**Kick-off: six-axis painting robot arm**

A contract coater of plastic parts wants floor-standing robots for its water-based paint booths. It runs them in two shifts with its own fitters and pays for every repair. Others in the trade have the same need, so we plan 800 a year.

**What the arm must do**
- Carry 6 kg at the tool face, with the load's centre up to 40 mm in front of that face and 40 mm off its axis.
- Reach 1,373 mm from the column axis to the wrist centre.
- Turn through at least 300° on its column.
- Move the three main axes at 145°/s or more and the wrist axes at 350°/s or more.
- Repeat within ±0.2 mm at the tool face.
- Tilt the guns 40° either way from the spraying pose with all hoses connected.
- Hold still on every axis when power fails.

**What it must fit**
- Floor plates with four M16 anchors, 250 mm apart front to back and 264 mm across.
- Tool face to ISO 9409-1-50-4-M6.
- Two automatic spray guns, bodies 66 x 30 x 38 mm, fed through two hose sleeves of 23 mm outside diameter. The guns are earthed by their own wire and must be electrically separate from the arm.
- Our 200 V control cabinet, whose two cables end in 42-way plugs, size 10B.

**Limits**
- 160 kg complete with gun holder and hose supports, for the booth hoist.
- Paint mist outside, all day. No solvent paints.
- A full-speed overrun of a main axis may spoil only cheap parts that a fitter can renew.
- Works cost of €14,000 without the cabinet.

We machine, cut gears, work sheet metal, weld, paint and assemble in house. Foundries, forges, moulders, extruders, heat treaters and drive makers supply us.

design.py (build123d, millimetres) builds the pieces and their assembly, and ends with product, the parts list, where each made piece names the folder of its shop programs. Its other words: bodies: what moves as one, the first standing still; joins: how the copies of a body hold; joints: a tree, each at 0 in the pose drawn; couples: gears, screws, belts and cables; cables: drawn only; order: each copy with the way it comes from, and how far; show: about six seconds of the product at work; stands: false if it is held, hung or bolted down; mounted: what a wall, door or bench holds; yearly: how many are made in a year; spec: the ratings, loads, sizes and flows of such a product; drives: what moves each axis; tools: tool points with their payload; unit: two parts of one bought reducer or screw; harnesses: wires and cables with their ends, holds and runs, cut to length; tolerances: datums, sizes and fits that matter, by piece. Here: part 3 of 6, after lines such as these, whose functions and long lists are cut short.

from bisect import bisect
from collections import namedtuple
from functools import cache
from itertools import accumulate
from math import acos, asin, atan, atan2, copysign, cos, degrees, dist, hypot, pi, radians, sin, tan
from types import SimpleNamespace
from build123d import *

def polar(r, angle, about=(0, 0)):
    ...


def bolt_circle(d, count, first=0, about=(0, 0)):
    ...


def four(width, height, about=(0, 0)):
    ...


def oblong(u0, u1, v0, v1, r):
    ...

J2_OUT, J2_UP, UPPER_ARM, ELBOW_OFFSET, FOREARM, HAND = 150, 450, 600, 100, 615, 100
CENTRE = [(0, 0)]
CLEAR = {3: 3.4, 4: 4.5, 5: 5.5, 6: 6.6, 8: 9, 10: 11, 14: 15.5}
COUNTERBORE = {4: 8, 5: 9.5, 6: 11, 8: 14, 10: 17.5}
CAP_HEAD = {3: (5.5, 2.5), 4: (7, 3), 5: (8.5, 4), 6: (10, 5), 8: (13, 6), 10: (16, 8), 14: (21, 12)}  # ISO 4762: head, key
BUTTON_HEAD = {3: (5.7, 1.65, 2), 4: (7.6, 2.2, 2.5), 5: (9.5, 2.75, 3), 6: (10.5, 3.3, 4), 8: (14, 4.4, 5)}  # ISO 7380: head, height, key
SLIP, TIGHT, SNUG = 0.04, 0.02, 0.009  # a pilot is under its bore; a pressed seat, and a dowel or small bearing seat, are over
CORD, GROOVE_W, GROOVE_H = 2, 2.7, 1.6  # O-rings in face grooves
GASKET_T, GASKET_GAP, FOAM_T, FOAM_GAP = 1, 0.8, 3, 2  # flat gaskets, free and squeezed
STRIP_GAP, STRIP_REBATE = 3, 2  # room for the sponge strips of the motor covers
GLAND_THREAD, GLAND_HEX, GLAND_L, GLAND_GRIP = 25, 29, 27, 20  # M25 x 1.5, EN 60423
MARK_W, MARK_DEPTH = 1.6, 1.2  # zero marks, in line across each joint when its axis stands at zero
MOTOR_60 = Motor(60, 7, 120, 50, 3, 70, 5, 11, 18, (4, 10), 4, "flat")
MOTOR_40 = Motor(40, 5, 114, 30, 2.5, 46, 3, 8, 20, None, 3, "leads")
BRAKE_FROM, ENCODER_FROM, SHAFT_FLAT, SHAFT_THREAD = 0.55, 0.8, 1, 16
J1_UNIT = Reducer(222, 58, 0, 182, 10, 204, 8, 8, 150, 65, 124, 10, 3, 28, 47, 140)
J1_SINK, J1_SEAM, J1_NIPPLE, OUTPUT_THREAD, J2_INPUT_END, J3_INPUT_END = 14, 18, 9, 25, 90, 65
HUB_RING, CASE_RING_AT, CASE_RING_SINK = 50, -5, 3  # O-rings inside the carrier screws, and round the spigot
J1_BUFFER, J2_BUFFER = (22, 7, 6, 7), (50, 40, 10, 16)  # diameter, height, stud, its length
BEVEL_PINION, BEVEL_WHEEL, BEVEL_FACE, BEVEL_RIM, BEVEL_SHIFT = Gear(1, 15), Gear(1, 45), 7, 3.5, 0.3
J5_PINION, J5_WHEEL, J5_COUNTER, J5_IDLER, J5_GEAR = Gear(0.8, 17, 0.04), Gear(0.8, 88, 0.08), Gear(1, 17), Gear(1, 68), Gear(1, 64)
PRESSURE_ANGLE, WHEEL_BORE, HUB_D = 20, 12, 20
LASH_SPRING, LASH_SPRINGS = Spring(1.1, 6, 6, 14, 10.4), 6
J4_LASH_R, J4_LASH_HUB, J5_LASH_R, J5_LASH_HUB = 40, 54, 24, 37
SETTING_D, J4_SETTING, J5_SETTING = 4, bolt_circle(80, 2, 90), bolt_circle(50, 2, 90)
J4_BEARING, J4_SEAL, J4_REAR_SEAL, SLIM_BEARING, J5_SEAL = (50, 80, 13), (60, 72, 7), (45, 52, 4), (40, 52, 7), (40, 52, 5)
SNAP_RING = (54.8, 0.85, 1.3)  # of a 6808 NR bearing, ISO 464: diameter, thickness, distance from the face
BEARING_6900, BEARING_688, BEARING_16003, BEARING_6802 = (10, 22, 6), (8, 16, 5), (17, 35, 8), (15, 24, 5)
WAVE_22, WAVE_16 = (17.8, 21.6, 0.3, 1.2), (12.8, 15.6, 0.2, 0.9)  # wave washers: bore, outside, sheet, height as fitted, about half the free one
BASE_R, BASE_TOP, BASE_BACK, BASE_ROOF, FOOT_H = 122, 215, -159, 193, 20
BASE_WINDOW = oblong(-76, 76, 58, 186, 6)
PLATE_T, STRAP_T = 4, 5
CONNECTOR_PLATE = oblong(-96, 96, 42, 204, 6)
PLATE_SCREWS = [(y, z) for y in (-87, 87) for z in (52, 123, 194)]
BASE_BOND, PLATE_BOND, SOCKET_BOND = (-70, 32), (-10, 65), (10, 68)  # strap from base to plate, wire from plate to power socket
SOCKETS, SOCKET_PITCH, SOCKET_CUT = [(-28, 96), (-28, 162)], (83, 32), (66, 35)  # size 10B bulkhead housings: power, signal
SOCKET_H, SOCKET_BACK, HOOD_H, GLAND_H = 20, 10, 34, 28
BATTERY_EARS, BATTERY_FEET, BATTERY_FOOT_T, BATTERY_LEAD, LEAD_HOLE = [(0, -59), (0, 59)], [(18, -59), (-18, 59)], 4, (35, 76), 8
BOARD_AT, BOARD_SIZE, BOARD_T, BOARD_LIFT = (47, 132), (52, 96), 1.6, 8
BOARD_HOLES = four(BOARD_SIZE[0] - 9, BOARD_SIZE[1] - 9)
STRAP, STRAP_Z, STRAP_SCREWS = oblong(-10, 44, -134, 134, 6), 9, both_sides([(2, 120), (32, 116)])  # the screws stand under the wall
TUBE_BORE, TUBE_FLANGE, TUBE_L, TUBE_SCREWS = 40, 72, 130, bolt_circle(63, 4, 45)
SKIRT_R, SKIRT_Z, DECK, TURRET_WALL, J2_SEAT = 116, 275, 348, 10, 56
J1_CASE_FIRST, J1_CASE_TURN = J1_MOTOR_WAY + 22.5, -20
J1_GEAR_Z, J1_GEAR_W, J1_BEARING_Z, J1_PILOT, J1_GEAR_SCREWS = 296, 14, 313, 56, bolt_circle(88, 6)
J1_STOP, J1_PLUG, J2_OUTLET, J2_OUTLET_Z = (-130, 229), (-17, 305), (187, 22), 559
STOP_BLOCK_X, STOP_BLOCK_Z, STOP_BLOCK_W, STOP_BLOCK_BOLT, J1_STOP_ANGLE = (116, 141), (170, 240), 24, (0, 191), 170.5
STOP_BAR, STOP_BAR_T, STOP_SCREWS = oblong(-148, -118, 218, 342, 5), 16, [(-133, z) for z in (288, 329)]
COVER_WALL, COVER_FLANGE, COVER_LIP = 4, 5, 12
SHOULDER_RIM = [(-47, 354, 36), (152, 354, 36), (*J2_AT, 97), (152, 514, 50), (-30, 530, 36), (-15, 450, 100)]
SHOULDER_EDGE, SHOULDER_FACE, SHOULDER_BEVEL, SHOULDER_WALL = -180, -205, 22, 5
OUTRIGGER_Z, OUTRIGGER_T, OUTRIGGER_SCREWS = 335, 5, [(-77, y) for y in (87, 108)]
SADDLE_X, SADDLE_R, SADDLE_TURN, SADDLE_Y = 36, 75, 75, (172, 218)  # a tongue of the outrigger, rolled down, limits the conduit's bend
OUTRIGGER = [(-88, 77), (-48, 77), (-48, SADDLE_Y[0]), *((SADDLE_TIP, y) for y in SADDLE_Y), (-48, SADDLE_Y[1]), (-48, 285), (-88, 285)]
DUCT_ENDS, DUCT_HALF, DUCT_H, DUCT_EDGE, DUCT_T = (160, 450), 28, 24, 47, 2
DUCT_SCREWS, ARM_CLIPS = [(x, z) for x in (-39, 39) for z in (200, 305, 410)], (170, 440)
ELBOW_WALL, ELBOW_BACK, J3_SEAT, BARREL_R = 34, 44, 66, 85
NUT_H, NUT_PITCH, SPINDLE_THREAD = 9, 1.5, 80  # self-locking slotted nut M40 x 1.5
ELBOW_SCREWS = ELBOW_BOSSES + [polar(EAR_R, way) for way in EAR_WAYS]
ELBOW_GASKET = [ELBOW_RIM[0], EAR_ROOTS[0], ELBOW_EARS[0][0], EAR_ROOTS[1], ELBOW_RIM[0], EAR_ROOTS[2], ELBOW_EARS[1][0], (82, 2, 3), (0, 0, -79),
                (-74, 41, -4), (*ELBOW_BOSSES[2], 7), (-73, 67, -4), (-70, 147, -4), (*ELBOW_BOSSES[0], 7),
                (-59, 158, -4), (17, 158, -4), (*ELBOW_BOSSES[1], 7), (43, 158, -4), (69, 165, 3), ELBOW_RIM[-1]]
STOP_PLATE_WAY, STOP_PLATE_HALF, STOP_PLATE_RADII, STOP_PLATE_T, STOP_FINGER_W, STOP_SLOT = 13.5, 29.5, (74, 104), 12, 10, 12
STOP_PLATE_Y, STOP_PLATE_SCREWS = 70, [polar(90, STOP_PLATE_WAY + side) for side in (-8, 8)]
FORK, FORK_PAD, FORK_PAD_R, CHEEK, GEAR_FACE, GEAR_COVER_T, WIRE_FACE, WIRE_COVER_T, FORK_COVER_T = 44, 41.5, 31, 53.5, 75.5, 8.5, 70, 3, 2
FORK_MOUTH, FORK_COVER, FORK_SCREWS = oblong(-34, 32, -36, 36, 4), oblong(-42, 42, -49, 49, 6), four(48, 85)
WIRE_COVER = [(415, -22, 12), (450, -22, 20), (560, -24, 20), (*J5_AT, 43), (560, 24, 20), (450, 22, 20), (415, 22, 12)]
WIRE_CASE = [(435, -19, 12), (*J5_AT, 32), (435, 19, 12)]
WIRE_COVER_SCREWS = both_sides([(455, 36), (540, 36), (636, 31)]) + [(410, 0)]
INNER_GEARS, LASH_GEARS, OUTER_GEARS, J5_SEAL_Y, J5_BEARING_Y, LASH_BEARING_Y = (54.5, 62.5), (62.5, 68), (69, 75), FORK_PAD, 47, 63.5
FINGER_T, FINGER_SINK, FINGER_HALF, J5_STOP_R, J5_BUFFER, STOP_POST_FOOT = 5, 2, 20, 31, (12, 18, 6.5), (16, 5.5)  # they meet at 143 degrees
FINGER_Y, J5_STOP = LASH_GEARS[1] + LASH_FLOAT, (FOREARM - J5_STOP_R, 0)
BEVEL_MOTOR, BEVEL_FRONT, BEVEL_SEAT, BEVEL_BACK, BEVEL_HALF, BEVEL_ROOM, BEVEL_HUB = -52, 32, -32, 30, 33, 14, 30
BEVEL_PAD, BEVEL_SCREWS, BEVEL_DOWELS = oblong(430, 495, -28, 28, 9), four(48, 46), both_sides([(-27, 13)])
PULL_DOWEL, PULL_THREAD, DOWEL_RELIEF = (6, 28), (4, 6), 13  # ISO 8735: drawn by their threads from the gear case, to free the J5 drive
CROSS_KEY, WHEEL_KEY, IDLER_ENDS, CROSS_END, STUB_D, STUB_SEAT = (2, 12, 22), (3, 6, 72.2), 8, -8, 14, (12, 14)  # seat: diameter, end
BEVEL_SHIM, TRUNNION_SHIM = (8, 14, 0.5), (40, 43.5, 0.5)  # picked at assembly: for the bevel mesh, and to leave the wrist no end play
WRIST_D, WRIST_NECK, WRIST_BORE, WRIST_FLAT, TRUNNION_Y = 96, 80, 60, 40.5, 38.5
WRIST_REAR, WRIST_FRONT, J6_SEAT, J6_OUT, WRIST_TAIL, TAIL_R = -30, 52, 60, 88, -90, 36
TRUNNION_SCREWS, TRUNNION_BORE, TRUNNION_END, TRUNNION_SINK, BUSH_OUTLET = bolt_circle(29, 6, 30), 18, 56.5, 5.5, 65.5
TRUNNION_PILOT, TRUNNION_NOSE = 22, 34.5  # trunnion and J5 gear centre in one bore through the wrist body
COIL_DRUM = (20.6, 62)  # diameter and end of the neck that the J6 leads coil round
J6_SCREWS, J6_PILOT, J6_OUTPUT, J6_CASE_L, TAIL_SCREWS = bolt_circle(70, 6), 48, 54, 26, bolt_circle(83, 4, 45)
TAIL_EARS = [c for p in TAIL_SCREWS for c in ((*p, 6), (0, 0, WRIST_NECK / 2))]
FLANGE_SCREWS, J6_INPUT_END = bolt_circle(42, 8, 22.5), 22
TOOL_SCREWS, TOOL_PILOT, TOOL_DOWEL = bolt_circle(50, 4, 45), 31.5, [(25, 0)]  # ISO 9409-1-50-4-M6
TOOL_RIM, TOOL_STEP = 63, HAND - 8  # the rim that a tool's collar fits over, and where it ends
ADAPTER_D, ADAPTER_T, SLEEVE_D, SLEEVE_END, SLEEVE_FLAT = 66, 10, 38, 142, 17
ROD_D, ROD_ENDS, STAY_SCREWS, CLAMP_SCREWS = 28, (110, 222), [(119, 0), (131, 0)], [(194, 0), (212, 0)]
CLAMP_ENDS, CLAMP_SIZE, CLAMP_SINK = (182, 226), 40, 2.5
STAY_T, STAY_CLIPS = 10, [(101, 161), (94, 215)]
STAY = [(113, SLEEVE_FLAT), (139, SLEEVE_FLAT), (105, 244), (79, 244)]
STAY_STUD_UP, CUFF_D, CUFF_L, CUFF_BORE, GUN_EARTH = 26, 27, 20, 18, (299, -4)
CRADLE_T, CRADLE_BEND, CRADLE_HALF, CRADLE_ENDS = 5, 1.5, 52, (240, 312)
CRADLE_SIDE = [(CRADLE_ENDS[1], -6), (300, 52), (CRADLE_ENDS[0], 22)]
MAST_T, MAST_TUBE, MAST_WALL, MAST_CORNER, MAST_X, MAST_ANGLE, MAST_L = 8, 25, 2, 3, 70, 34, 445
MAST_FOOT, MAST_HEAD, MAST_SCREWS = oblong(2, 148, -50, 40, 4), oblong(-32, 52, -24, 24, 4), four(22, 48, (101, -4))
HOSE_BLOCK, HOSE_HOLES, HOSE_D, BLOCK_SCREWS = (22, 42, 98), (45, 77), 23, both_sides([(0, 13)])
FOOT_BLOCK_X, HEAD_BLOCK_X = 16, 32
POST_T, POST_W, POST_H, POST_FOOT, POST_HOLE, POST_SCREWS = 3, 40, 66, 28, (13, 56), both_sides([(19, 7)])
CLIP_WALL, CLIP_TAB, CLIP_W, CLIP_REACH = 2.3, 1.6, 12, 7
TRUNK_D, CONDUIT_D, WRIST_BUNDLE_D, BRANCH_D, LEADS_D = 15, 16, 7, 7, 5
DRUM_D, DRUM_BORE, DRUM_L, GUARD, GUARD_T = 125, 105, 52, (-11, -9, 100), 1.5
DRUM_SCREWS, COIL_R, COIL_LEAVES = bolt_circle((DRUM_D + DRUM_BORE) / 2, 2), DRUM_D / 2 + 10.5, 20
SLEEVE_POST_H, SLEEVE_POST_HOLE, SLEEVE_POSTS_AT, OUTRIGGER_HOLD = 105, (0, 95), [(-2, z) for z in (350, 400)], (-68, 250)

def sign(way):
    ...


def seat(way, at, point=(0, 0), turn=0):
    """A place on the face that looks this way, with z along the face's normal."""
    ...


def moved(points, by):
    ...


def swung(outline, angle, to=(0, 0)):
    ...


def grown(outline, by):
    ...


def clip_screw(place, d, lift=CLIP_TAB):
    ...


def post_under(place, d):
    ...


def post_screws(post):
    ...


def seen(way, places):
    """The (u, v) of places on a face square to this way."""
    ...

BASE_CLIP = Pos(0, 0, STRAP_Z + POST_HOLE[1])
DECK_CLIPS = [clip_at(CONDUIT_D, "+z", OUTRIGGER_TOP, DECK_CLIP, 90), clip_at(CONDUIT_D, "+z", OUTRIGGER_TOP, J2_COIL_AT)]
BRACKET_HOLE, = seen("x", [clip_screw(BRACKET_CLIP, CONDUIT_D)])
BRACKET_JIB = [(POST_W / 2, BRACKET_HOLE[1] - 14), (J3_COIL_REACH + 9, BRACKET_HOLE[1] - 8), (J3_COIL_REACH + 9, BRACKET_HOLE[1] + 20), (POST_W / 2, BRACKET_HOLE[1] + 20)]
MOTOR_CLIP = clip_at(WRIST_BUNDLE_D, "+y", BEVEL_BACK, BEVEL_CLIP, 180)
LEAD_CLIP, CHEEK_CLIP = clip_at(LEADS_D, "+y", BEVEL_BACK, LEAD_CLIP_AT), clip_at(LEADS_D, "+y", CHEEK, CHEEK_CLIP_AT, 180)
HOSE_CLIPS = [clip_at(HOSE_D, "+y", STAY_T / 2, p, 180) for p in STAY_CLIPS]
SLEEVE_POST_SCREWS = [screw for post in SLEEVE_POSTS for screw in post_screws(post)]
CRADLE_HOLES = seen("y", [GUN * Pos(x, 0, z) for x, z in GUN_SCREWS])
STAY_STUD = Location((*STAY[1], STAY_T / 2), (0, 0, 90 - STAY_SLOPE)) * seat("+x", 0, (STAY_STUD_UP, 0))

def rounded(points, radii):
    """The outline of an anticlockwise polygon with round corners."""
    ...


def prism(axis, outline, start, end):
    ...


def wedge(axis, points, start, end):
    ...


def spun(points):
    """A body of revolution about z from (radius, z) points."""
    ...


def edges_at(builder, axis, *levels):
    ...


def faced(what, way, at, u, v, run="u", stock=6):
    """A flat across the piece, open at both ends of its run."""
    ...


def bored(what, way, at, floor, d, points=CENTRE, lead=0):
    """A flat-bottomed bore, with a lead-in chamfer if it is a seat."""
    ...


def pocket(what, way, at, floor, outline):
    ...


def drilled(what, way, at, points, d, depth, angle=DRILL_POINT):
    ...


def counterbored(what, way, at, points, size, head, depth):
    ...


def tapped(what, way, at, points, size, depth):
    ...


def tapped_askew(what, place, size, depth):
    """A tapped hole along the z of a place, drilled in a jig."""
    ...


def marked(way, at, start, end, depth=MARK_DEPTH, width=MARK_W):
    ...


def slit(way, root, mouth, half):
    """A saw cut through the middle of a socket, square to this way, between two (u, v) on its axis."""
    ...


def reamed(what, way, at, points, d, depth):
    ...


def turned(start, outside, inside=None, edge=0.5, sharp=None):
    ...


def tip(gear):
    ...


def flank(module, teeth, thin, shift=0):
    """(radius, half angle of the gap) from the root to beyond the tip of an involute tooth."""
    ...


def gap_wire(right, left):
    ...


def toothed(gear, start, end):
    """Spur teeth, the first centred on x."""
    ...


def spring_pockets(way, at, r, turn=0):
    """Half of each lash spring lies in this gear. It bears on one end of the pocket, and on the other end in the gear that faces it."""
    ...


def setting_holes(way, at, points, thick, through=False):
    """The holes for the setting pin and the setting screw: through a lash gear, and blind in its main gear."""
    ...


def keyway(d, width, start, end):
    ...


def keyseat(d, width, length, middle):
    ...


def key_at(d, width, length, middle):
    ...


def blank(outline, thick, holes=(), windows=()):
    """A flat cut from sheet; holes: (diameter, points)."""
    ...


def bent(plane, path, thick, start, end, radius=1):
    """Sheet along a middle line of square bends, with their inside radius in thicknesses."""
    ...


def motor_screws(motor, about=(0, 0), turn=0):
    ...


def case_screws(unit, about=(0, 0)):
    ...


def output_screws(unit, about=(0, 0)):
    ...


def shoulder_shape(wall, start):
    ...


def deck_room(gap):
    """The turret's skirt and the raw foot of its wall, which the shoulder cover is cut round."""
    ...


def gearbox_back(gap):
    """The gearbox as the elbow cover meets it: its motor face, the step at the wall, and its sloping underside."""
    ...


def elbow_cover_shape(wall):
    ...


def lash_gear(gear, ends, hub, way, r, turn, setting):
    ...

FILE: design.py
def make_j5_cross_shaft():
    d, _, w = BEARING_688
    with BuildPart() as shaft:
        turned(CROSS_END, [(d - SLIP / 2, BEVEL_HUB + BEVEL_SHIM[2]), (11.2, OUTER_GEARS[0]), (tip(J5_PINION), OUTER_GEARS[1]), (10, GEAR_FACE),
                           (d - SLIP / 2, GEAR_FACE + w)], sharp=tip(J5_PINION))
        keyseat(d, *CROSS_KEY)
        toothed(J5_PINION, *OUTER_GEARS)
    return shaft.part


def make_j5_countershaft():
    d, _, w = BEARING_6900
    with BuildPart() as shaft:
        turned(CHEEK - w, [(d - SLIP / 2, CHEEK), (13, CHEEK + 0.5), (tip(J5_COUNTER), OUTER_GEARS[0]), (WHEEL_BORE + TIGHT, GEAR_FACE),
                           (d + SNUG, GEAR_FACE + w)], sharp=tip(J5_COUNTER))
        keyseat(WHEEL_BORE, *WHEEL_KEY)
        toothed(J5_COUNTER, CHEEK + 0.5, OUTER_GEARS[0])
    return shaft.part


def make_j5_wheel():
    with BuildPart() as gear:
        turned(OUTER_GEARS[0], [(tip(J5_WHEEL), OUTER_GEARS[1])], [(WHEEL_BORE, OUTER_GEARS[1])], sharp=tip(J5_WHEEL))
        keyway(WHEEL_BORE, WHEEL_KEY[0], *OUTER_GEARS)
        toothed(J5_WHEEL, *OUTER_GEARS)
    return gear.part


def idler_gear(bearing, at, end):
    """An idler, pressed over its bearing as far as a lip."""
    start = at - 0.6
    with BuildPart() as gear:
        turned(start, [(tip(J5_IDLER), end)], [(bearing[1] - 2, at), (bearing[1] - SNUG, end)], 0.3, sharp=tip(J5_IDLER))
        toothed(J5_IDLER, start, end)
    return gear.part


def make_j5_idler():
    return idler_gear(BEARING_16003, INNER_GEARS[0], INNER_GEARS[1] - 0.4)


def make_j5_lash_idler():
    return idler_gear(BEARING_6802, LASH_BEARING_Y, LASH_GEARS[1])


def make_idler_pin():
    with BuildPart() as pin:
        turned(FORK + 0.5, [(IDLER_ENDS + SNUG, CHEEK), (21, INNER_GEARS[0]), (BEARING_16003[0] + SNUG, LASH_BEARING_Y),
                            (BEARING_6802[0] + SNUG, LASH_BEARING_Y + BEARING_6802[2]), (11.5, GEAR_FACE - 0.3), (IDLER_ENDS, GEAR_FACE + 5)], edge=0.3)
    return pin.part


def make_stop_post():
    (d, _, high), (foot, deep) = J5_BUFFER, STOP_POST_FOOT
    with BuildPart() as post:
        turned(GEAR_FACE - high, [(d + 0.4, GEAR_FACE), (foot + 2 * TIGHT, GEAR_FACE + deep)])
    return post.part


def make_bevel_stub():
    """Pressed into the bevel wheel and its bearing, it holds the wheel on the axis until the cross shaft comes."""
    (d, _, w), face = BEARING_688, bevel_face(BEVEL_WHEEL, BEVEL_PINION)
    with BuildPart() as stub:
        turned(-BEVEL_ROOM - w, [(d + SNUG, -BEVEL_ROOM), (10.4, 1 - BEVEL_ROOM), (STUB_D, face), (STUB_SEAT[0] + TIGHT, STUB_SEAT[1] - 0.3)],
               [(0, CROSS_END - 1), (d, STUB_SEAT[1] - 0.3)], 0.4)
    return stub.part


def make_j5_gear():
    start, end = INNER_GEARS
    with BuildPart() as gear:
        turned(TRUNNION_NOSE, [(TRUNNION_PILOT - SLIP / 4, TRUNNION_Y), (SLIM_BEARING[0] - SLIP / 2, J5_BEARING_Y + SLIM_BEARING[2]), (43.5, start),
                               (tip(J5_GEAR), end), (J5_LASH_HUB - SLIP, FINGER_Y)], sharp=tip(J5_GEAR))
        drilled("screws", "+z", FINGER_Y, TRUNNION_SCREWS, CLEAR[4], FINGER_Y - TRUNNION_Y + 0.3)
        spring_pockets("+z", end, J5_LASH_R)
        setting_holes("+z", end, J5_SETTING, end - start)
        toothed(J5_GEAR, start, end)
    return gear.part


def make_j5_lash_gear():
    return lash_gear(J5_GEAR, LASH_GEARS, J5_LASH_HUB, "-z", J5_LASH_R, J5_LASH, J5_SETTING)


def make_trunnion():
    shoulder = J5_BEARING_Y + SLIM_BEARING[2] + TRUNNION_SHIM[2]
    with BuildPart() as pin:
        turned(TRUNNION_NOSE, [(TRUNNION_PILOT - SLIP / 4, TRUNNION_Y), (SLIM_BEARING[0] - SLIP / 2, shoulder), (43.5, TRUNNION_END), COIL_DRUM],
               [(TRUNNION_BORE, COIL_DRUM[1])], 0.4)
        counterbored("screws", "+z", TRUNNION_END, TRUNNION_SCREWS, 4, TRUNNION_SINK, TRUNNION_END + 0.3 - TRUNNION_Y)
    return pin.part


def make_wrist_body():
    with BuildPart() as body:
        turned(WRIST_REAR, [(WRIST_D, 26), (WRIST_D, WRIST_FRONT - 4, WRIST_NECK), (WRIST_NECK, WRIST_FRONT)], [(WRIST_BORE, WRIST_FRONT)], 0.8)
        for way in ("-x", "+x"):
            s = sign(way)
            faced("flat", way, s * WRIST_FLAT, (-30, 30), (WRIST_REAR - 2, WRIST_FRONT), "v", 8)
            bored("trunnion seat", way, s * WRIST_FLAT, s * TRUNNION_Y, SLIM_BEARING[0] + 1)
            bored("trunnion pilot", way, s * TRUNNION_Y, s * (WRIST_BORE / 2 - 3), TRUNNION_PILOT, lead=0.4)
            tapped("trunnion screws", way, s * TRUNNION_Y, [(v, u) for u, v in TRUNNION_SCREWS], 4, 15)
        marked("+x", WRIST_FLAT, (0, WRIST_FRONT - 10), (0, WRIST_FRONT - 2))
        tapped("reducer screws", "+z", WRIST_FRONT, J6_SCREWS, 4, 12)
        tapped("cover screws", "-z", WRIST_REAR, TAIL_SCREWS, 4, 9)
    return body.part


def make_motor_plate():
    with BuildPart() as plate:
        turned(WRIST_FRONT - 2, [(WRIST_BORE - SLIP, WRIST_FRONT), (WRIST_NECK, J6_SEAT), (J6_PILOT - SLIP, J6_SEAT + 2)], [(MOTOR_40.spigot, J6_SEAT + 2)])
        drilled("reducer screws", "+z", J6_SEAT, J6_SCREWS, CLEAR[4], 8.3)
        tapped("motor screws", "-z", WRIST_FRONT - 2, motor_screws(MOTOR_40), 3, 6.5)
    return plate.part


def make_tool_flange():  # the face is ISO 9409-1-50-4-M6
    with BuildPart() as flange:
        turned(J6_OUT - 1.5, [(WRIST_NECK, TOOL_STEP), (TOOL_RIM - SLIP / 2, HAND)], [(J6_OUTPUT, J6_OUT), (20, HAND - 6), (TOOL_PILOT, HAND)], 0.8)
        counterbored("output screws", "+z", HAND, FLANGE_SCREWS, 4, 4.5, 12.3)
        tapped("tool screws", "+z", HAND, TOOL_SCREWS, 6, 15.5)
        reamed("tool dowel", "+z", HAND, TOOL_DOWEL, 6 - TIGHT, 6)
        marked("+z", TOOL_STEP, (WRIST_NECK / 2 + 1, 0), (WRIST_NECK / 2 + 4, 0), TOOL_STEP - J6_OUT + 1.5, 2 * MARK_W)
    return flange.part


def make_tool_adapter():  # the back is ISO 9409-1-50-4-M6
    with BuildPart() as adapter:
        turned(HAND - 4, [(TOOL_PILOT - SLIP, HAND), (ADAPTER_D, HAND + ADAPTER_T), (SLEEVE_D, SLEEVE_END)], [(0, ROD_ENDS[0]), (ROD_D, SLEEVE_END)])
        counterbored("flange screws", "+z", HAND + ADAPTER_T, TOOL_SCREWS, 6, 6.5, ADAPTER_T + 0.3)
        reamed("dowel", "-z", HAND, TOOL_DOWEL, 6 + SLIP / 2, 6.5)
        for way in ("+y", "-y"):
            pocket("flat", way, sign(way) * SLEEVE_D / 2, sign(way) * SLEEVE_FLAT, oblong(-18, 18, HAND + ADAPTER_T + 0.5, SLEEVE_END + 8, 7))
        drilled("rod screws", "+y", SLEEVE_FLAT, [(y, x) for x, y in STAY_SCREWS], CLEAR[5], SLEEVE_D - 1)
        slit("+y", (0, ROD_ENDS[0] + 1), (0, SLEEVE_END), SLEEVE_D / 2 + 1)
    return adapter.part


def make_insulating_rod():
    with BuildPart() as rod:
        turned(ROD_ENDS[0], [(ROD_D - SLIP / 2, ROD_ENDS[1])], edge=1)
        drilled("cross holes", "+y", ROD_D / 2, [(y, x) for x, y in STAY_SCREWS + CLAMP_SCREWS], CLEAR[5], ROD_D + 0.3)
    return rod.part


# ======== Milled and sawn pieces

def make_bevel_housing():
    with BuildPart() as block:
        with Locations((BEVEL_MOTOR, BEVEL_SEAT, -BEVEL_HALF)):
            Box(BEVEL_FRONT - BEVEL_MOTOR, BEVEL_BACK - BEVEL_SEAT, 2 * BEVEL_HALF, align=Align.MIN)
        bored("wheel room", "-y", BEVEL_SEAT, BEVEL_ROOM, 48)
        bored("bearing seat", "-y", BEVEL_ROOM, BEVEL_ROOM + BEARING_688[2] + WAVE_16[3], BEARING_688[1], lead=0.4)
        tapped("fixing screws", "-y", BEVEL_SEAT, BEVEL_SCREWS, 4, 10)
        reamed("dowels", "-y", BEVEL_SEAT, BEVEL_DOWELS, PULL_DOWEL[0] + SLIP / 2, 7)
        bored("motor pilot", "-x", BEVEL_MOTOR, BEVEL_MOTOR + 4, MOTOR_60.spigot, lead=0.5)
        drilled("pinion hole", "-x", BEVEL_MOTOR + 4, CENTRE, 23, 28)
        tapped("motor screws", "-x", BEVEL_MOTOR, motor_screws(MOTOR_60), 5, 11)
        tapped("clip screws", "+y", BEVEL_BACK, seen("y", [clip_screw(MOTOR_CLIP, WRIST_BUNDLE_D), clip_screw(LEAD_CLIP, LEADS_D)]), 5, 9)
    return block.part


def make_clamp_block():
    with BuildPart() as block:
        with Locations((sum(CLAMP_ENDS) / 2, 0, 0)):
            Box(CLAMP_ENDS[1] - CLAMP_ENDS[0], CLAMP_SIZE, CLAMP_SIZE)
        bored("rod socket", "-x", CLAMP_ENDS[0], ROD_ENDS[1], ROD_D, lead=0.8)
        counterbored("screw holes", "+z", CLAMP_SIZE / 2, CLAMP_SCREWS, 5, CLAMP_SINK, CLAMP_SIZE + 0.3)
        slit("+z", (ROD_ENDS[1] - 1, 0), (CLAMP_ENDS[0], 0), CLAMP_SIZE / 2)
    return block.part


def make_stop_block():
    """Let into the base's front pad; its flanks lie flat on the J1 buffers."""
    (back, front), (low, high) = STOP_BLOCK_X, STOP_BLOCK_Z
    near = STOP_BAR_T / 2 + J1_BUFFER[1]
    with BuildPart() as block:
        with Locations(((back + front) / 2, 0, low)):
            Box(front - back, STOP_BLOCK_W - 0.1, high - low, align=UP)
        for s in (-1, 1):
            pocket("stop face", "+z", high, BASE_TOP + 1, swung(oblong(back - 10, front + 10, *sorted((-s * near, s * (12 - near))), 5.5), s * (180 - J1_STOP_ANGLE)))
        drilled("bolt hole", "+x", front, [STOP_BLOCK_BOLT], CLEAR[10], front - back + 0.5)
    return block.part


def make_hose_block():
    with BuildPart() as block:
        Box(*HOSE_BLOCK, align=(Align.CENTER, Align.CENTER, Align.MIN))
        bored("hose eyes", "+x", HOSE_BLOCK[0] / 2, -HOSE_BLOCK[0] / 2 - 0.3, HOSE_D + 3, [(0, z) for z in HOSE_HOLES], 1)
        tapped("fixing screws", "-z", 0, BLOCK_SCREWS, 5, 16)
    return block.part


def make_mast():
    skew = MAST_TUBE / tan(radians(MAST_ANGLE))
    with BuildPart() as mast:
        with BuildSketch(Plane.YZ.offset(-skew)):
            RectangleRounded(MAST_TUBE, MAST_TUBE, MAST_CORNER)
            RectangleRounded(MAST_TUBE - 2 * MAST_WALL, MAST_TUBE - 2 * MAST_WALL, MAST_CORNER - MAST_WALL, mode=Mode.SUBTRACT)
        extrude(amount=MAST_L + 2 * skew)
        mitres = [(skew, -MAST_TUBE), (MAST_L + skew, -MAST_TUBE), (MAST_L - skew, MAST_TUBE), (-skew, MAST_TUBE)]
        add(wedge("y", mitres, -MAST_TUBE, MAST_TUBE), mode=Mode.INTERSECT)
    return mast.part


# ======== Sheet pieces

def make_connector_plate():
    with BuildPart() as plate:
        windows = [oblong(y - SOCKET_CUT[0] / 2, y + SOCKET_CUT[0] / 2, z - SOCKET_CUT[1] / 2, z + SOCKET_CUT[1] / 2, 2) for y, z in SOCKETS]
        blank(CONNECTOR_PLATE, PLATE_T, [(CLEAR[5], PLATE_SCREWS), (LEAD_HOLE, [BATTERY_LEAD])], windows)
        tapped("socket and battery screws", "+z", PLATE_T, [p for s in SOCKETS for p in four(*SOCKET_PITCH, s)] + seen("x", seats(BATTERY, "+z", 0, BATTERY_FEET)), 4, 6)
        tapped("earth screws", "+z", PLATE_T, [PLATE_BOND, SOCKET_BOND], 4, 6)
        tapped("board spacers", "+z", PLATE_T, moved(BOARD_HOLES, BOARD_AT), 3, 6)
    return plate.part


def make_plate_gasket():
    with BuildPart() as gasket:
        blank(CONNECTOR_PLATE, GASKET_T, [(CLEAR[5], PLATE_SCREWS)], [BASE_WINDOW])
    return gasket.part


def make_base_strap():
    with BuildPart() as strap:
        blank(STRAP, STRAP_T, [(CLEAR[5], STRAP_SCREWS)])
        tapped("post screws", "+z", STRAP_T, seen("z", post_screws(post_under(BASE_CLIP, TRUNK_D))), 5, 7)
    return strap.part


def make_stop_bar():
    with BuildPart() as bar:
        blank(STOP_BAR, STOP_BAR_T)
        drilled("screw holes", "+z", STOP_BAR_T, STOP_SCREWS, CLEAR[10], STOP_BAR_T + 0.5)
        tapped("buffer studs", "+z", STOP_BAR_T, [J1_STOP], J1_BUFFER[2], STOP_BAR_T + 2)
    return bar.part


def make_stop_finger():
    """Keeps the J5 lash gear on its hub, and meets the J5 buffer at both ends of the stroke."""
    corners = [(*polar(at, s * (FINGER_HALF - degrees(asin(r / at)))), r) for s in (-1, 1) for at, r in ((23.2, -2), (31.5, 2))[::-s]]
    with BuildPart() as finger:
        blank([(0, 0, 21), *corners], FINGER_T)
        counterbored("screws", "+z", FINGER_T, TRUNNION_SCREWS, 4, FINGER_SINK, FINGER_T + 0.3)
    return finger.part

def make_stop_plate():
    """A sector of a ring round the J3 reducer; a slot behind each end leaves a finger that can yield."""
    (inner, outer), slot = STOP_PLATE_RADII, STOP_SLOT / 2
    # One end, from its inner corner over the finger and through the slot: radius, distance behind the striking face, corner radius
    end = [(inner + 2, 2, 2), (outer - 2, 2, 2), (outer - 2, STOP_FINGER_W - 2, 2), (inner + STOP_FINGER_W + slot, STOP_FINGER_W + slot, -slot),
           (outer - 2.9, STOP_FINGER_W + STOP_SLOT + 6, 3)]
    low, high = ([(*polar(at, STOP_PLATE_WAY + s * (STOP_PLATE_HALF - degrees(asin(behind / at)))), r) for at, behind, r in end] for s in (-1, 1))
    with BuildPart() as plate:
        blank([*low, (0, 0, outer), *high[::-1], (0, 0, 0.1 - inner)], STOP_PLATE_T)
        drilled("screw holes", "+z", STOP_PLATE_T, STOP_PLATE_SCREWS, CLEAR[8], STOP_PLATE_T + 0.5)
    return plate.part


def make_outrigger():
    with BuildPart() as plate:
        blank(rounded(OUTRIGGER, (10, 10, 10, 0.3, 0.3, 10, 10, 10)), OUTRIGGER_T, [(CLEAR[6], OUTRIGGER_SCREWS)])
        split(bisect_by=Plane.YZ.offset(SADDLE_X), keep=Keep.BOTTOM)
        revolve(plate.faces().sort_by(Axis.X)[-1], Axis((SADDLE_X, 0, -SADDLE_R), (0, 1, 0)), SADDLE_TURN)
        extrude(plate.faces().sort_by(Axis.X)[-1], 1)
        tapped("clip screws", "+z", OUTRIGGER_T, seen("z", [clip_screw(c, CONDUIT_D) for c in DECK_CLIPS]) + [OUTRIGGER_HOLD], 5, 7)
    return plate.part


def make_cable_drum():
    with BuildPart() as drum:
        turned(0, [(DRUM_D, DRUM_L)], [(DRUM_BORE, DRUM_L)])
        drilled("screws", "+z", DRUM_L, DRUM_SCREWS, CLEAR[5], DRUM_L + 0.3)
    return drum.part


def make_drum_guard():
    with BuildPart() as ring:
        blank([GUARD], GUARD_T, [(CLEAR[5], DRUM_SCREWS), (DRUM_BORE - 2, CENTRE)])
    return ring.part


def angle_post(high, hole, jib=None):
    with BuildPart() as post:
        bent(Plane.XZ, [(POST_FOOT, POST_T / 2), (POST_T / 2, POST_T / 2), (POST_T / 2, high)], POST_T, -POST_W / 2, POST_W / 2)
        if jib:
            add(wedge("x", jib, 0, POST_T))
        with Locations(*POST_SCREWS, seat("-x", 0, hole)):
            Hole(CLEAR[5] / 2)
    return post.part


def make_cable_post():
    return angle_post(POST_H, POST_HOLE)


def make_sleeve_post():
    return angle_post(SLEEVE_POST_H, SLEEVE_POST_HOLE)


def make_elbow_bracket():
    return angle_post(BRACKET_JIB[-1][1], BRACKET_HOLE, BRACKET_JIB)


def make_cable_duct():
    low, high, side = DUCT_T / 2, DUCT_H + DUCT_T / 2, DUCT_HALF + DUCT_T / 2
    with BuildPart() as duct:
        bent(Plane.XY, [(-DUCT_EDGE, low), (-side, low), (-side, high), (side, high), (side, low), (DUCT_EDGE, low)], DUCT_T, *DUCT_ENDS)
        with Locations(*(seat("+y", DUCT_T, p) for p in DUCT_SCREWS)):
            Hole(CLEAR[6] / 2)
        with Locations(*(seat("+y", DUCT_H, p) for p in seen("y", SLEEVE_POST_SCREWS))):
            Hole(CLEAR[5] / 2)
    return duct.part


def make_wire_cover():
    with BuildPart() as cover:
        blank(WIRE_COVER, WIRE_COVER_T, [(CLEAR[4], WIRE_COVER_SCREWS)])
    return cover.part


def make_wire_gasket():
    with BuildPart() as gasket:
        blank(WIRE_COVER, GASKET_T, [(CLEAR[4], WIRE_COVER_SCREWS)], [WIRE_CASE])
    return gasket.part


def make_fork_cover():
    with BuildPart() as cover:
        blank(FORK_COVER, FORK_COVER_T, [(CLEAR[4], FORK_SCREWS)])
    return cover.part


def make_fork_gasket():
    with BuildPart() as gasket:
        blank(FORK_COVER, FOAM_T, [(CLEAR[4], FORK_SCREWS)], [FORK_MOUTH])
    return gasket.part


def make_elbow_gasket():
    with BuildPart() as gasket:
        blank(ELBOW_GASKET, GASKET_T, [(CLEAR[5], ELBOW_SCREWS)])
    return gasket.part


def make_wrist_gasket():
    with BuildPart() as gasket:
        blank(TAIL_EARS, GASKET_T, [(CLEAR[4], TAIL_SCREWS), (2 * (TAIL_R - COVER_WALL), CENTRE)])
    return gasket.part


def make_hose_stay():
    with BuildPart() as stay:
        blank(rounded(STAY, (1, 1, 4, 4)), STAY_T)
        drilled("clip screws", "+z", STAY_T, seen("y", [clip_screw(c, HOSE_D) for c in HOSE_CLIPS]), CLEAR[5], STAY_T + 0.5)
        tapped("foot screws", "-y", SLEEVE_FLAT, moved(STAY_SCREWS, (0, STAY_T / 2)), 5, 13)
        tapped_askew("earth point for a tool", STAY_STUD, 5, 9.5)
    return stay.part


def make_gun_cradle():
    y, z = CRADLE_HALF + CRADLE_T / 2, -CLAMP_SIZE / 2 - CRADLE_T / 2
    with BuildPart() as cradle:
        bent(Plane.YZ, [(-y, 60), (-y, z), (y, z), (y, 60)], CRADLE_T, *CRADLE_ENDS, CRADLE_BEND)
        add(wedge("y", [(CRADLE_ENDS[0], -30), (CRADLE_ENDS[1], -30), *CRADLE_SIDE], -60, 60), mode=Mode.INTERSECT)
        with Locations(((CLAMP_ENDS[0] + CRADLE_ENDS[0]) / 2, 0, z)):
            Box(CRADLE_ENDS[0] - CLAMP_ENDS[0], CLAMP_SIZE, CRADLE_T)
        with Locations(*CLAMP_SCREWS, *(seat("+y", 0, p) for p in CRADLE_HOLES)):
            Hole(CLEAR[5] / 2)
        tapped("earth screw", "-y", -CRADLE_HALF - CRADLE_T, [GUN_EARTH], 4, CRADLE_T + 2)
    return cradle.part


def make_mast_foot():
    with BuildPart() as foot:
        blank(MAST_FOOT, MAST_T)
        drilled("mast screws", "+z", MAST_T, MAST_SCREWS, CLEAR[6], MAST_T + 0.5)
        drilled("block screws", "+z", MAST_T, moved(BLOCK_SCREWS, (FOOT_BLOCK_X, 0)), CLEAR[5], MAST_T + 0.5)
    return foot.part


def make_mast_head():
    with BuildPart() as head:
        blank(MAST_HEAD, MAST_T)
        drilled("block screws", "+z", MAST_T, moved(BLOCK_SCREWS, (HEAD_BLOCK_X, 0)), CLEAR[5], MAST_T + 0.5)
    return head.part


def make_encoder_board():
    with BuildPart() as board:
        Box(*BOARD_SIZE, BOARD_T, align=(Align.CENTER, Align.CENTER, Align.MIN))
        with Locations(*BOARD_HOLES):
            Hole(1.6)
    return board.part


# ======== Bought units. A motor's flange lies on z = 0 and its shaft points to +z.

UP = (Align.CENTER, Align.CENTER, Align.MIN)


def ring(inside, outside, start, end):
    return spun([(inside / 2, start), (outside / 2, start), (outside / 2, end), (inside / 2, end)])


def groove(bore, start, way):
    return ring(bore + CORD - GROOVE_W, bore + CORD + GROOVE_W, start, start + way * GROOVE_H)


def motor_sockets(motor, hand=1):
    """Mouths of the power and the encoder socket, z the way the plug or the lead comes out."""
    side, cap, brake, encoder = motor.flange / 2 - 1, encoder_d(motor) / 2, -0.68 * motor.length, -0.9 * motor.length
    if motor.outlet == "leads":  # potted outlets, side by side
        return Pos(-4, side + 2.4, brake + 6), Pos(3.5, side + 2.4, encoder + 4)
    if motor.outlet == "round":  # angled receptacles
        return [Location((x, -hand * 10, z), (-hand * 90, 0, 0)) for x, z in ((side + 11.5, brake), (cap + 10, encoder))]
    return Location((side + 4.7, 0, brake + 6), (0, 0, 90)), Location((0, max(cap, side - 1) + 3.5, encoder + 4))


def encoder_d(motor):
    return round(0.5 * motor.flange + 18)


def make_motor(motor):
    end = -BRAKE_FROM * motor.length
    with BuildPart() as frame:
        with BuildSketch():
            RectangleRounded(motor.flange, motor.flange, 0.12 * motor.flange)
            with Locations(*motor_screws(motor)):
                Circle(CLEAR[motor.screw] / 2, mode=Mode.SUBTRACT)
        extrude(amount=-motor.thick)
        with BuildSketch():
            RegularPolygon(motor.flange / 2 - 1, 8, major_radius=False, rotation=22.5)
        extrude(amount=end)
        Cylinder((motor.spigot - SLIP) / 2, motor.rise, align=UP)
        chamfer(edges_at(frame, "z", motor.rise), 0.5)
        add(ring(0, 0.52 * motor.flange + 1, end, -motor.thick), mode=Mode.SUBTRACT)  # stator bore
        Hole(motor.shaft / 2 + 2.03)
        if motor is not MOTOR_40:
            add(groove(motor.spigot + 2, 0, -1), mode=Mode.SUBTRACT)
    return frame.part


def make_brake(motor, hand=1):
    start, end, mouth = -BRAKE_FROM * motor.length, -ENCODER_FROM * motor.length, motor_sockets(motor, hand)[0]
    with BuildPart() as brake:
        with BuildSketch(Plane.XY.offset(end)):
            RegularPolygon(motor.flange / 2 - 1, 8, major_radius=False, rotation=22.5)
        extrude(amount=start - end)
        chamfer(edges_at(brake, "z", start, end), 0.8)
        add(ring(0, 0.66 * motor.flange + 2, start - 12.5, start - 7.5), mode=Mode.SUBTRACT)  # room for the disc
        Hole(motor.shaft / 2 + 2.03)
        with Locations(mouth):
            if motor.outlet == "round":
                add(wedge("z", four(24, 24), -26, 0) + wedge("z", four(16, 22, (-9, 0)), -15, -1))
                add(ring(7, 21.4, -10, 0), mode=Mode.SUBTRACT)
            elif motor.outlet == "flat":
                add(wedge("z", four(12.4, 9.6), -12, 0))
                add(wedge("z", four(10.3, 7.3), -6.2, 0), mode=Mode.SUBTRACT)
            else:
                add(wedge("z", four(7, 5.2), -10, 0))
    return brake.part


def make_encoder(motor, hand=1):
    start, d, mouth = -ENCODER_FROM * motor.length, encoder_d(motor), motor_sockets(motor, hand)[1]
    with BuildPart() as cap:
        add(ring(0, d, -motor.length, start))
        fillet(edges_at(cap, "z", -motor.length), 3)
        with Locations(mouth):
            if motor.outlet == "round":
                add(wedge("z", four(26, 18, (-4, 0)), -20, 0))
                add(ring(6, 15.4, -9, 0), mode=Mode.SUBTRACT)
            elif motor.outlet == "flat":
                add(wedge("z", four(16, 12, (0, -2.7)), -9, 0))
                add(wedge("z", four(14.2, 4.9), -4.7, 0), mode=Mode.SUBTRACT)
            else:
                add(wedge("z", four(6, 12, (0, -3.4)), -9, 0))
        add(ring(0, d - 10, start - 10, start), mode=Mode.SUBTRACT)  # room for the code disc
    return cap.part


def motor_key(motor):
    width, length = motor.key
    return key_at(motor.shaft, width, length, motor.reach - 4 - length / 2)


@cache
def make_rotor(motor):
    brake, tail = -BRAKE_FROM * motor.length, -ENCODER_FROM * motor.length
    with BuildPart() as rotor:
        add(ring(0, motor.shaft - SLIP / 2, 0, motor.reach))
        chamfer(edges_at(rotor, "z", motor.reach), 0.5)
        add(ring(0, motor.shaft + 4, tail - 6, motor.rise + 1))
        add(ring(0, 0.52 * motor.flange, brake + 0.2, -motor.thick - 0.2))  # magnets
        add(ring(0, 0.66 * motor.flange, brake - 12, brake - 8))  # brake disc
        add(ring(0, encoder_d(motor) - 14, tail - 6, tail - 4))  # code disc
        if motor.key:
            with Locations(motor_key(motor)):
                add(make_key(*motor.key), mode=Mode.SUBTRACT)
        else:
            add(wedge("z", four(2 * SHAFT_FLAT, motor.shaft, (motor.shaft / 2, 0)), motor.rise + 2, motor.reach), mode=Mode.SUBTRACT)
        if motor.bolt:
            add(ring(0, motor.bolt, motor.reach - SHAFT_THREAD, motor.reach), mode=Mode.SUBTRACT)
    return rotor.part


def make_reducer_case(unit):
    with BuildPart() as case:
        add(ring(0, unit.flange, 0, unit.thick))
        add(ring(0, unit.spigot - SLIP, -unit.depth, unit.thick + unit.nose))
        chamfer(edges_at(case, "z", -unit.depth, unit.thick + unit.nose), 1)
        Hole(unit.carrier / 2 + 0.05)
        add(ring(unit.spigot - CASE_RING_SINK, unit.spigot, CASE_RING_AT - GROOVE_W / 2, CASE_RING_AT + GROOVE_W / 2), mode=Mode.SUBTRACT)
        add(ring(0, unit.carrier + 8.2, 3.9, 16.1), mode=Mode.SUBTRACT)  # main bearings
        with Locations(*case_screws(unit)):
            Hole(CLEAR[unit.screw] / 2)
        if unit is J1_UNIT:
            with Locations(*case_screws(unit)):
                add(ring(0, COUNTERBORE[unit.screw], unit.thick - J1_SINK, unit.thick), mode=Mode.SUBTRACT)
            add(ring(unit.flange - 1.6, unit.flange + 2, J1_SEAM, J1_SEAM + 1.5), mode=Mode.SUBTRACT)
            with PolarLocations(unit.flange / 2, 1, 90 - J1_CASE_TURN):  # zero mark
                add(wedge("z", four(MARK_DEPTH, MARK_W), unit.thick - 10, unit.thick), mode=Mode.SUBTRACT)
            with Locations(seat("+x", unit.flange / 2, (0, J1_NIPPLE))):  # grease port
                add(ring(0, 16, -2, 12))
                add(ring(0, 8, 0, 12), mode=Mode.SUBTRACT)
    return case.part


def make_reducer_carrier(unit):
    with BuildPart() as carrier:
        add(ring(unit.hole, unit.carrier - SLIP, 2 - unit.depth, unit.out))
        chamfer(edges_at(carrier, "z", unit.out), 0.8)
        add(ring(unit.carrier - 10, unit.carrier + 8, 4, 16))
        for bore in (unit.ring, HUB_RING):
            add(groove(bore, unit.out, -1), mode=Mode.SUBTRACT)
        with Locations(*output_screws(unit)):
            add(ring(0, unit.out_screw, unit.out - OUTPUT_THREAD, unit.out), mode=Mode.SUBTRACT)
        if unit is J1_UNIT:
            add(ring(0, 60.1, -unit.depth, 24.1), mode=Mode.SUBTRACT)
            with Locations(*TUBE_SCREWS):
                add(ring(0, 4, unit.out - 10, unit.out), mode=Mode.SUBTRACT)
    return carrier.part


def make_j1_input():
    with BuildPart() as sleeve:
        turned(SKIRT_Z - 24, [(60, J1_GEAR_Z - 8), (100, J1_GEAR_Z), (J1_PILOT - SLIP, J1_GEAR_Z + 4)], [(J1_UNIT.hole, J1_GEAR_Z + 4)])
        with Locations(*(seat("+z", J1_GEAR_Z, p) for p in J1_GEAR_SCREWS)):
            Hole(2.5)
    return sleeve.part


def make_input_gear(unit, motor, end):
    """The reducer's input pinion, bored and keyed for the motor; z counts from the motor's flange."""
    with BuildPart() as gear:
        turned(motor.rise + 1, [(unit.hole - 1, end - 20), (unit.hole / 2, end)], [(motor.shaft, motor.reach + 1), (CLEAR[motor.bolt], end)])
        keyway(motor.shaft, motor.key[0], motor.rise + 1, motor.reach + 1)
    return gear.part


def make_j6_case():
    with BuildPart() as case:
        turned(0, [(WRIST_NECK, J6_CASE_L)], [(J6_PILOT, 14), (J6_OUTPUT + 5.2, 22), (J6_OUTPUT + 0.1, J6_CASE_L)])
        counterbored("screws", "+z", J6_CASE_L, J6_SCREWS, 4, 4.5, J6_CASE_L)
        add(wedge("z", four(MARK_DEPTH, MARK_W, (WRIST_NECK / 2, 0)), J6_CASE_L - 8, J6_CASE_L), mode=Mode.SUBTRACT)  # zero mark
    return case.part


def make_j6_output():
    end = J6_OUT - J6_SEAT
    with BuildPart() as cup:
        turned(3, [(43, 14.1), (J6_OUTPUT + 5, 21.9), (J6_OUTPUT - SLIP, end)], [(41, 15), (0, end)], 0.3)
        with Locations(*FLANGE_SCREWS):
            add(ring(0, 4, end - 10, end), mode=Mode.SUBTRACT)
    return cup.part


def make_wave_generator():
    """Ordered with a flatted bore for the motor and a hole for its end screw; z counts from the motor's flange."""
    motor = MOTOR_40
    with BuildPart() as cam:
        turned(motor.rise + 1, [(18, 14), (40.6, J6_INPUT_END)], [(motor.shaft, motor.reach + 0.3), (CLEAR[motor.bolt], J6_INPUT_END)], 0.3)
        add(wedge("z", four(2 * SHAFT_FLAT, motor.shaft, (motor.shaft / 2 + 0.02, 0)), motor.rise + 3, motor.reach - 1))
    return cam.part


def bevel_cone(gear, mate):
    """The pitch angle, the toe's size against the heel's, and the (radius, z) of the heel at a height over the pitch cone."""
    delta, cone = atan(gear.teeth / mate.teeth), gear.module * hypot(gear.teeth, mate.teeth) / 2
    return delta, 1 - BEVEL_FACE / cone, lambda h: Vector(cone * sin(delta) + h * cos(delta), cone * cos(delta) - h * sin(delta))


def bevel_face(gear, mate):
    """Where the flat inside the teeth lies."""
    _, toe, heel = bevel_cone(gear, mate)
    return round(heel(-BEVEL_RIM).Y * toe, 1)


@cache
def make_bevel_gear(gear, mate):
    """A straight bevel gear with its apex at the origin and its hub toward +z."""
    pinion, face, (delta, toe, heel) = gear.teeth < mate.teeth, bevel_face(gear, mate), bevel_cone(gear, mate)
    shift, end = (BEVEL_SHIFT, -BEVEL_MOTOR - MOTOR_60.rise - 1) if pinion else (-BEVEL_SHIFT, BEVEL_HUB)
    top, low, back = heel((1 + shift) * gear.module), heel(-BEVEL_RIM), gear.module * gear.teeth / 2 / cos(delta)
    bore, key, floor, inner = ((MOTOR_60.shaft, MOTOR_60.key[0], -BEVEL_MOTOR - MOTOR_60.reach - 0.5, CLEAR[MOTOR_60.bolt]) if pinion
                               else (BEARING_688[0], CROSS_KEY[0], STUB_SEAT[1], STUB_SEAT[0]))
    gaps = [gap_wire(*([Vector(heel(r - back).X, 0, heel(r - back).Y).rotate(Axis.Z, degrees(s * a / cos(delta))) * size
                        for r, a in flank(gear.module, gear.teeth / cos(delta), gear.thin, shift)] for s in (-1.04, 1.04))) for size in (toe - 0.05, 1.05)]
    with BuildPart() as wheel:
        add(spun([(0, face), (low.X * toe, face), *((p.X, p.Y) for p in (top * toe, top, low)), (low.X, low.Y + 1.5), (HUB_D / 2, low.Y + 1.5), (HUB_D / 2, end), (0, end)]))
        with PolarLocations(0, gear.teeth, 180 / gear.teeth):
            add(Solid.make_loft(gaps, ruled=True), mode=Mode.SUBTRACT)
        bored("bore", "+z", end, floor, bore, lead=0.8)
        add(ring(0, inner, 0, floor), mode=Mode.SUBTRACT)
        add(ring(0, CAP_HEAD[MOTOR_60.bolt][0] + 0.4, 0, face), mode=Mode.SUBTRACT)
        keyway(bore, key, floor, end)
    return wheel.part


@cache
def make_inner_ring(size):
    bore, outside, width = size
    with BuildPart() as race:
        land, row = bore + 0.32 * (outside - bore), bore + 0.7 * (outside - bore)
        turned(0, [(land, 0.3 * width), (row, 0.7 * width), (land, width)], [(bore, width)], 0.3)  # with the row of balls or rollers
    return race.part


@cache
def make_outer_ring(size):
    bore, outside, width = size
    with BuildPart() as race:
        shield, track = bore + 0.32 * (outside - bore) + 0.16, bore + 0.7 * (outside - bore) + 0.08
        turned(0, [(outside, width)], [(shield, 0.3 * width - SLIP), (track, 0.7 * width + SLIP), (shield, width)], 0.3)
    return race.part


@cache
def make_located_ring(size):
    """An outer ring with the snap ring in its groove."""
    (_, outside, width), (d, thick, sunk) = size, SNAP_RING
    with BuildPart() as race:
        add(make_outer_ring(size))
        add(ring(outside - 1, d, width - sunk - thick, width - sunk))
    return race.part


@cache
def make_lip_seal(size):
    r, out, w = size[0] / 2, size[1] / 2, size[2]
    t = min(2, (out - r) / 3)
    with BuildPart() as seal:
        add(spun([(r + 0.8 * t, 0), (out - t / 4, 0), (out, 0.35 * t), (out, w), (out - t, w), (out - t, t), (r + 1.5 * t, t), (r + 1.3 * t, w - t / 4),
                  (r + 0.8 * t, w - t / 4), (r, w - t), (r, w - 1.2 * t)]))
    return seal.part


@cache
def make_wave_washer(bore, outside, sheet, high):
    wave = (high - sheet) / 2
    rims = [Edge.make_spline([(*polar(d / 2, a), wave * (1 + cos(radians(3 * a)))) for a in range(0, 360, 10)], periodic=True) for d in (bore, outside)]
    with BuildPart() as washer:
        extrude(Face.make_surface_from_curves(*rims), sheet, dir=(0, 0, 1))
    return washer.part


@cache
def make_lash_spring():
    with BuildPart() as spring:
        add(ring(LASH_SPRING.outer - 2 * LASH_SPRING.wire, LASH_SPRING.outer, 0, LASH_SPRING.fitted))
    return spring.part


def make_shoulder_seal():
    """Sponge strip, as squeezed: in the rebate of the cover's rim, and along its edge round the skirt."""
    with BuildPart() as strip:
        add(shoulder_shape(0.5, -STRIP_REBATE) - shoulder_shape(SHOULDER_WALL - 0.5, -STRIP_REBATE))
        add(deck_room(STRIP_GAP), mode=Mode.INTERSECT)
        add(prism("y", grown(SHOULDER_RIM, -0.5), 0, -STRIP_REBATE) - prism("y", grown(SHOULDER_RIM, 0.5 - SHOULDER_WALL), 0, -STRIP_REBATE))
        add(deck_room(0), mode=Mode.SUBTRACT)
    return strip.part


def make_elbow_seal():
    """Sponge strip, as squeezed between the cover's front edge and the gearbox."""
    with BuildPart() as strip:
        add(elbow_cover_shape(0.2) - elbow_cover_shape(COVER_WALL - 0.2))
        add(gearbox_back(STRIP_GAP) - gearbox_back(0), mode=Mode.INTERSECT)
        split(bisect_by=Plane.XZ.offset(GASKET_GAP - ELBOW_WALL))
    return strip.part


@cache
def make_gland():
    with BuildPart() as gland:
        turned(-8, [(GLAND_THREAD, GLAND_L)], [(20, GLAND_GRIP - 6), (CONDUIT_D, GLAND_L)], 0.8)
        for top, high in ((6.5, 6.5), (GLAND_L - 4, 12)):
            add(hex_socket(GLAND_HEX, top, high) - ring(0, 22, 0, GLAND_L))
    return gland.part


def make_trunnion_bush():
    """Grips the J6 leads on the wrist's side of J5, and leads them out sideways into their coil."""
    top = BUSH_OUTLET + 4
    with BuildPart() as bush:
        turned(COIL_DRUM[1] - 10, [(TRUNNION_BORE + 0.4, COIL_DRUM[1]), (COIL_DRUM[0], top)], [(TRUNNION_BORE - 3, top - 1.5), (0, top)], 0.8)
        drilled("outlet", "-x", -TRUNNION_BORE, [(0, BUSH_OUTLET)], LEADS_D - 0.5, TRUNNION_BORE)
    return bush.part


@cache
def make_sleeve_cuff():
    with BuildPart() as cuff:
        turned(-CLIP_W / 2, [(HOSE_D, CLIP_W / 2), (CUFF_D, CLIP_W / 2 + CUFF_L)], [(CUFF_BORE, CLIP_W / 2 + 2), (HOSE_D, CLIP_W / 2 + CUFF_L)], 0.8)
    return cuff.part


def make_o_ring(bore):
    with BuildPart() as cord:
        Torus((bore + CORD) / 2, CORD / 2)
    return cord.part


@cache
def make_sleeve(inside, outside, length):
    with BuildPart() as sleeve:
        add(ring(inside, outside, 0, length))
    return sleeve.part


@cache
def make_dowel(d, length):
    with BuildPart() as pin:
        turned(0, [(d + SNUG, length)], edge=0.4)
    return pin.part


@cache
def make_pull_dowel():
    with BuildPart() as pin:
        add(make_dowel(*PULL_DOWEL))
        tapped("extraction thread", "-z", 0, CENTRE, *PULL_THREAD)
    return pin.part


@cache
def make_key(width, length):
    with BuildPart() as key:
        with BuildSketch():
            SlotOverall(length, width, rotation=90)
        extrude(amount=min(width, 7))
    return key.part


def hex_socket(across, top, depth):
    return wedge("z", bolt_circle(across / cos(pi / 6), 6), top - depth, top)


@cache
def make_screw(standard, size, length):
    r, lead = size / 2, min(0.12 * size, 0.6)
    if standard == "ISO4762":
        (d, key), high = CAP_HEAD[size], size
        head = [(d / 2, 0), (d / 2, 0.9 * high), (0.45 * d, high)]
    else:
        d, high, key = BUTTON_HEAD[size]
        head = [(d / 2, 0), (d / 2, 0.15 * high), (0.45 * d, 0.4 * high), (0.24 * d, high)]
    with BuildPart() as screw:
        add(spun([(0, -length), (r - lead, -length), (r, lead - length), (r, 0), *head, (0, high)]))
        add(hex_socket(key, high, 0.55 * high), mode=Mode.SUBTRACT)
    return screw.part


@cache
def make_nut():
    with BuildPart() as nut:
        add(hex_socket(8, 4.7, 4.7))
        add(ring(0, 7.5, 4.7, 6.2))  # nylon insert
        Hole(2.5)
    return nut.part


def make_slotted_nut():
    with BuildPart() as nut:
        turned(0, [(43.5, 1), (58, NUT_H)], [(SLIM_BEARING[0], NUT_H)], 0.6)
        with PolarLocations(29, 4, 45):
            Box(5, 6, 3 * NUT_H, mode=Mode.SUBTRACT)
    return nut.part


@cache
def make_board_spacer():
    with BuildPart() as spacer:
        add(hex_socket(5.5, BOARD_LIFT, BOARD_LIFT))
        add(ring(0, 3, -PLATE_T + 0.2, 0))
        add(ring(0, 3, 2, BOARD_LIFT), mode=Mode.SUBTRACT)
    return spacer.part


@cache
def make_buffer(d, high, stud, length):
    with BuildPart() as buffer:
        Cylinder(d / 2, high, align=UP)
        fillet(edges_at(buffer, "z", high), 2.5)
        add(ring(0, stud, -length, 0))
    return buffer.part


@cache
def make_clip(d):
    """A rubber-lined P-clip: the bundle runs along z, the tab lies on the plane x = d / 2 + wall."""
    r = d / 2 + CLIP_WALL
    with BuildPart() as clip:
        with BuildSketch():
            Circle(r)
            with Locations((r, 0)):
                Rectangle(CLIP_TAB, d / 2 + CLIP_REACH + 6, align=(Align.MAX, Align.MIN))
            Circle(d / 2, mode=Mode.SUBTRACT)
        extrude(amount=CLIP_W / 2, both=True)
        with Locations(clip_screw(Location(), d)):
            Hole(2.65, 2)
    return clip.part


@cache
def make_socket():
    with BuildPart() as socket:
        add(prism("z", oblong(-46.5, 46.5, -21.5, 21.5, 4), 0, 4))
        add(prism("z", oblong(-36.5, 36.5, -21.5, 21.5, 4), 4, SOCKET_H))
        add(prism("z", oblong(-32, 32, -17, 17, 2), -SOCKET_BACK, 0))
        with Locations(*four(*SOCKET_PITCH)):
            Hole(CLEAR[4] / 2)
        add(prism("z", oblong(-30.1, 30.1, -17.1, 17.1, 2), SOCKET_H - 10.2, SOCKET_H), mode=Mode.SUBTRACT)
        for s in (-1, 1):  # spring locking levers
            lever = [(21, -15), (22.6, -15), (22.6, 12), (21.6, 12), (21, 9), (21, 8), (21.6, 8), (21.6, -12), (21, -12)]
            add(wedge("x", [(s * y, SOCKET_H + z) for y, z in lever], -28, 28))
    return socket.part
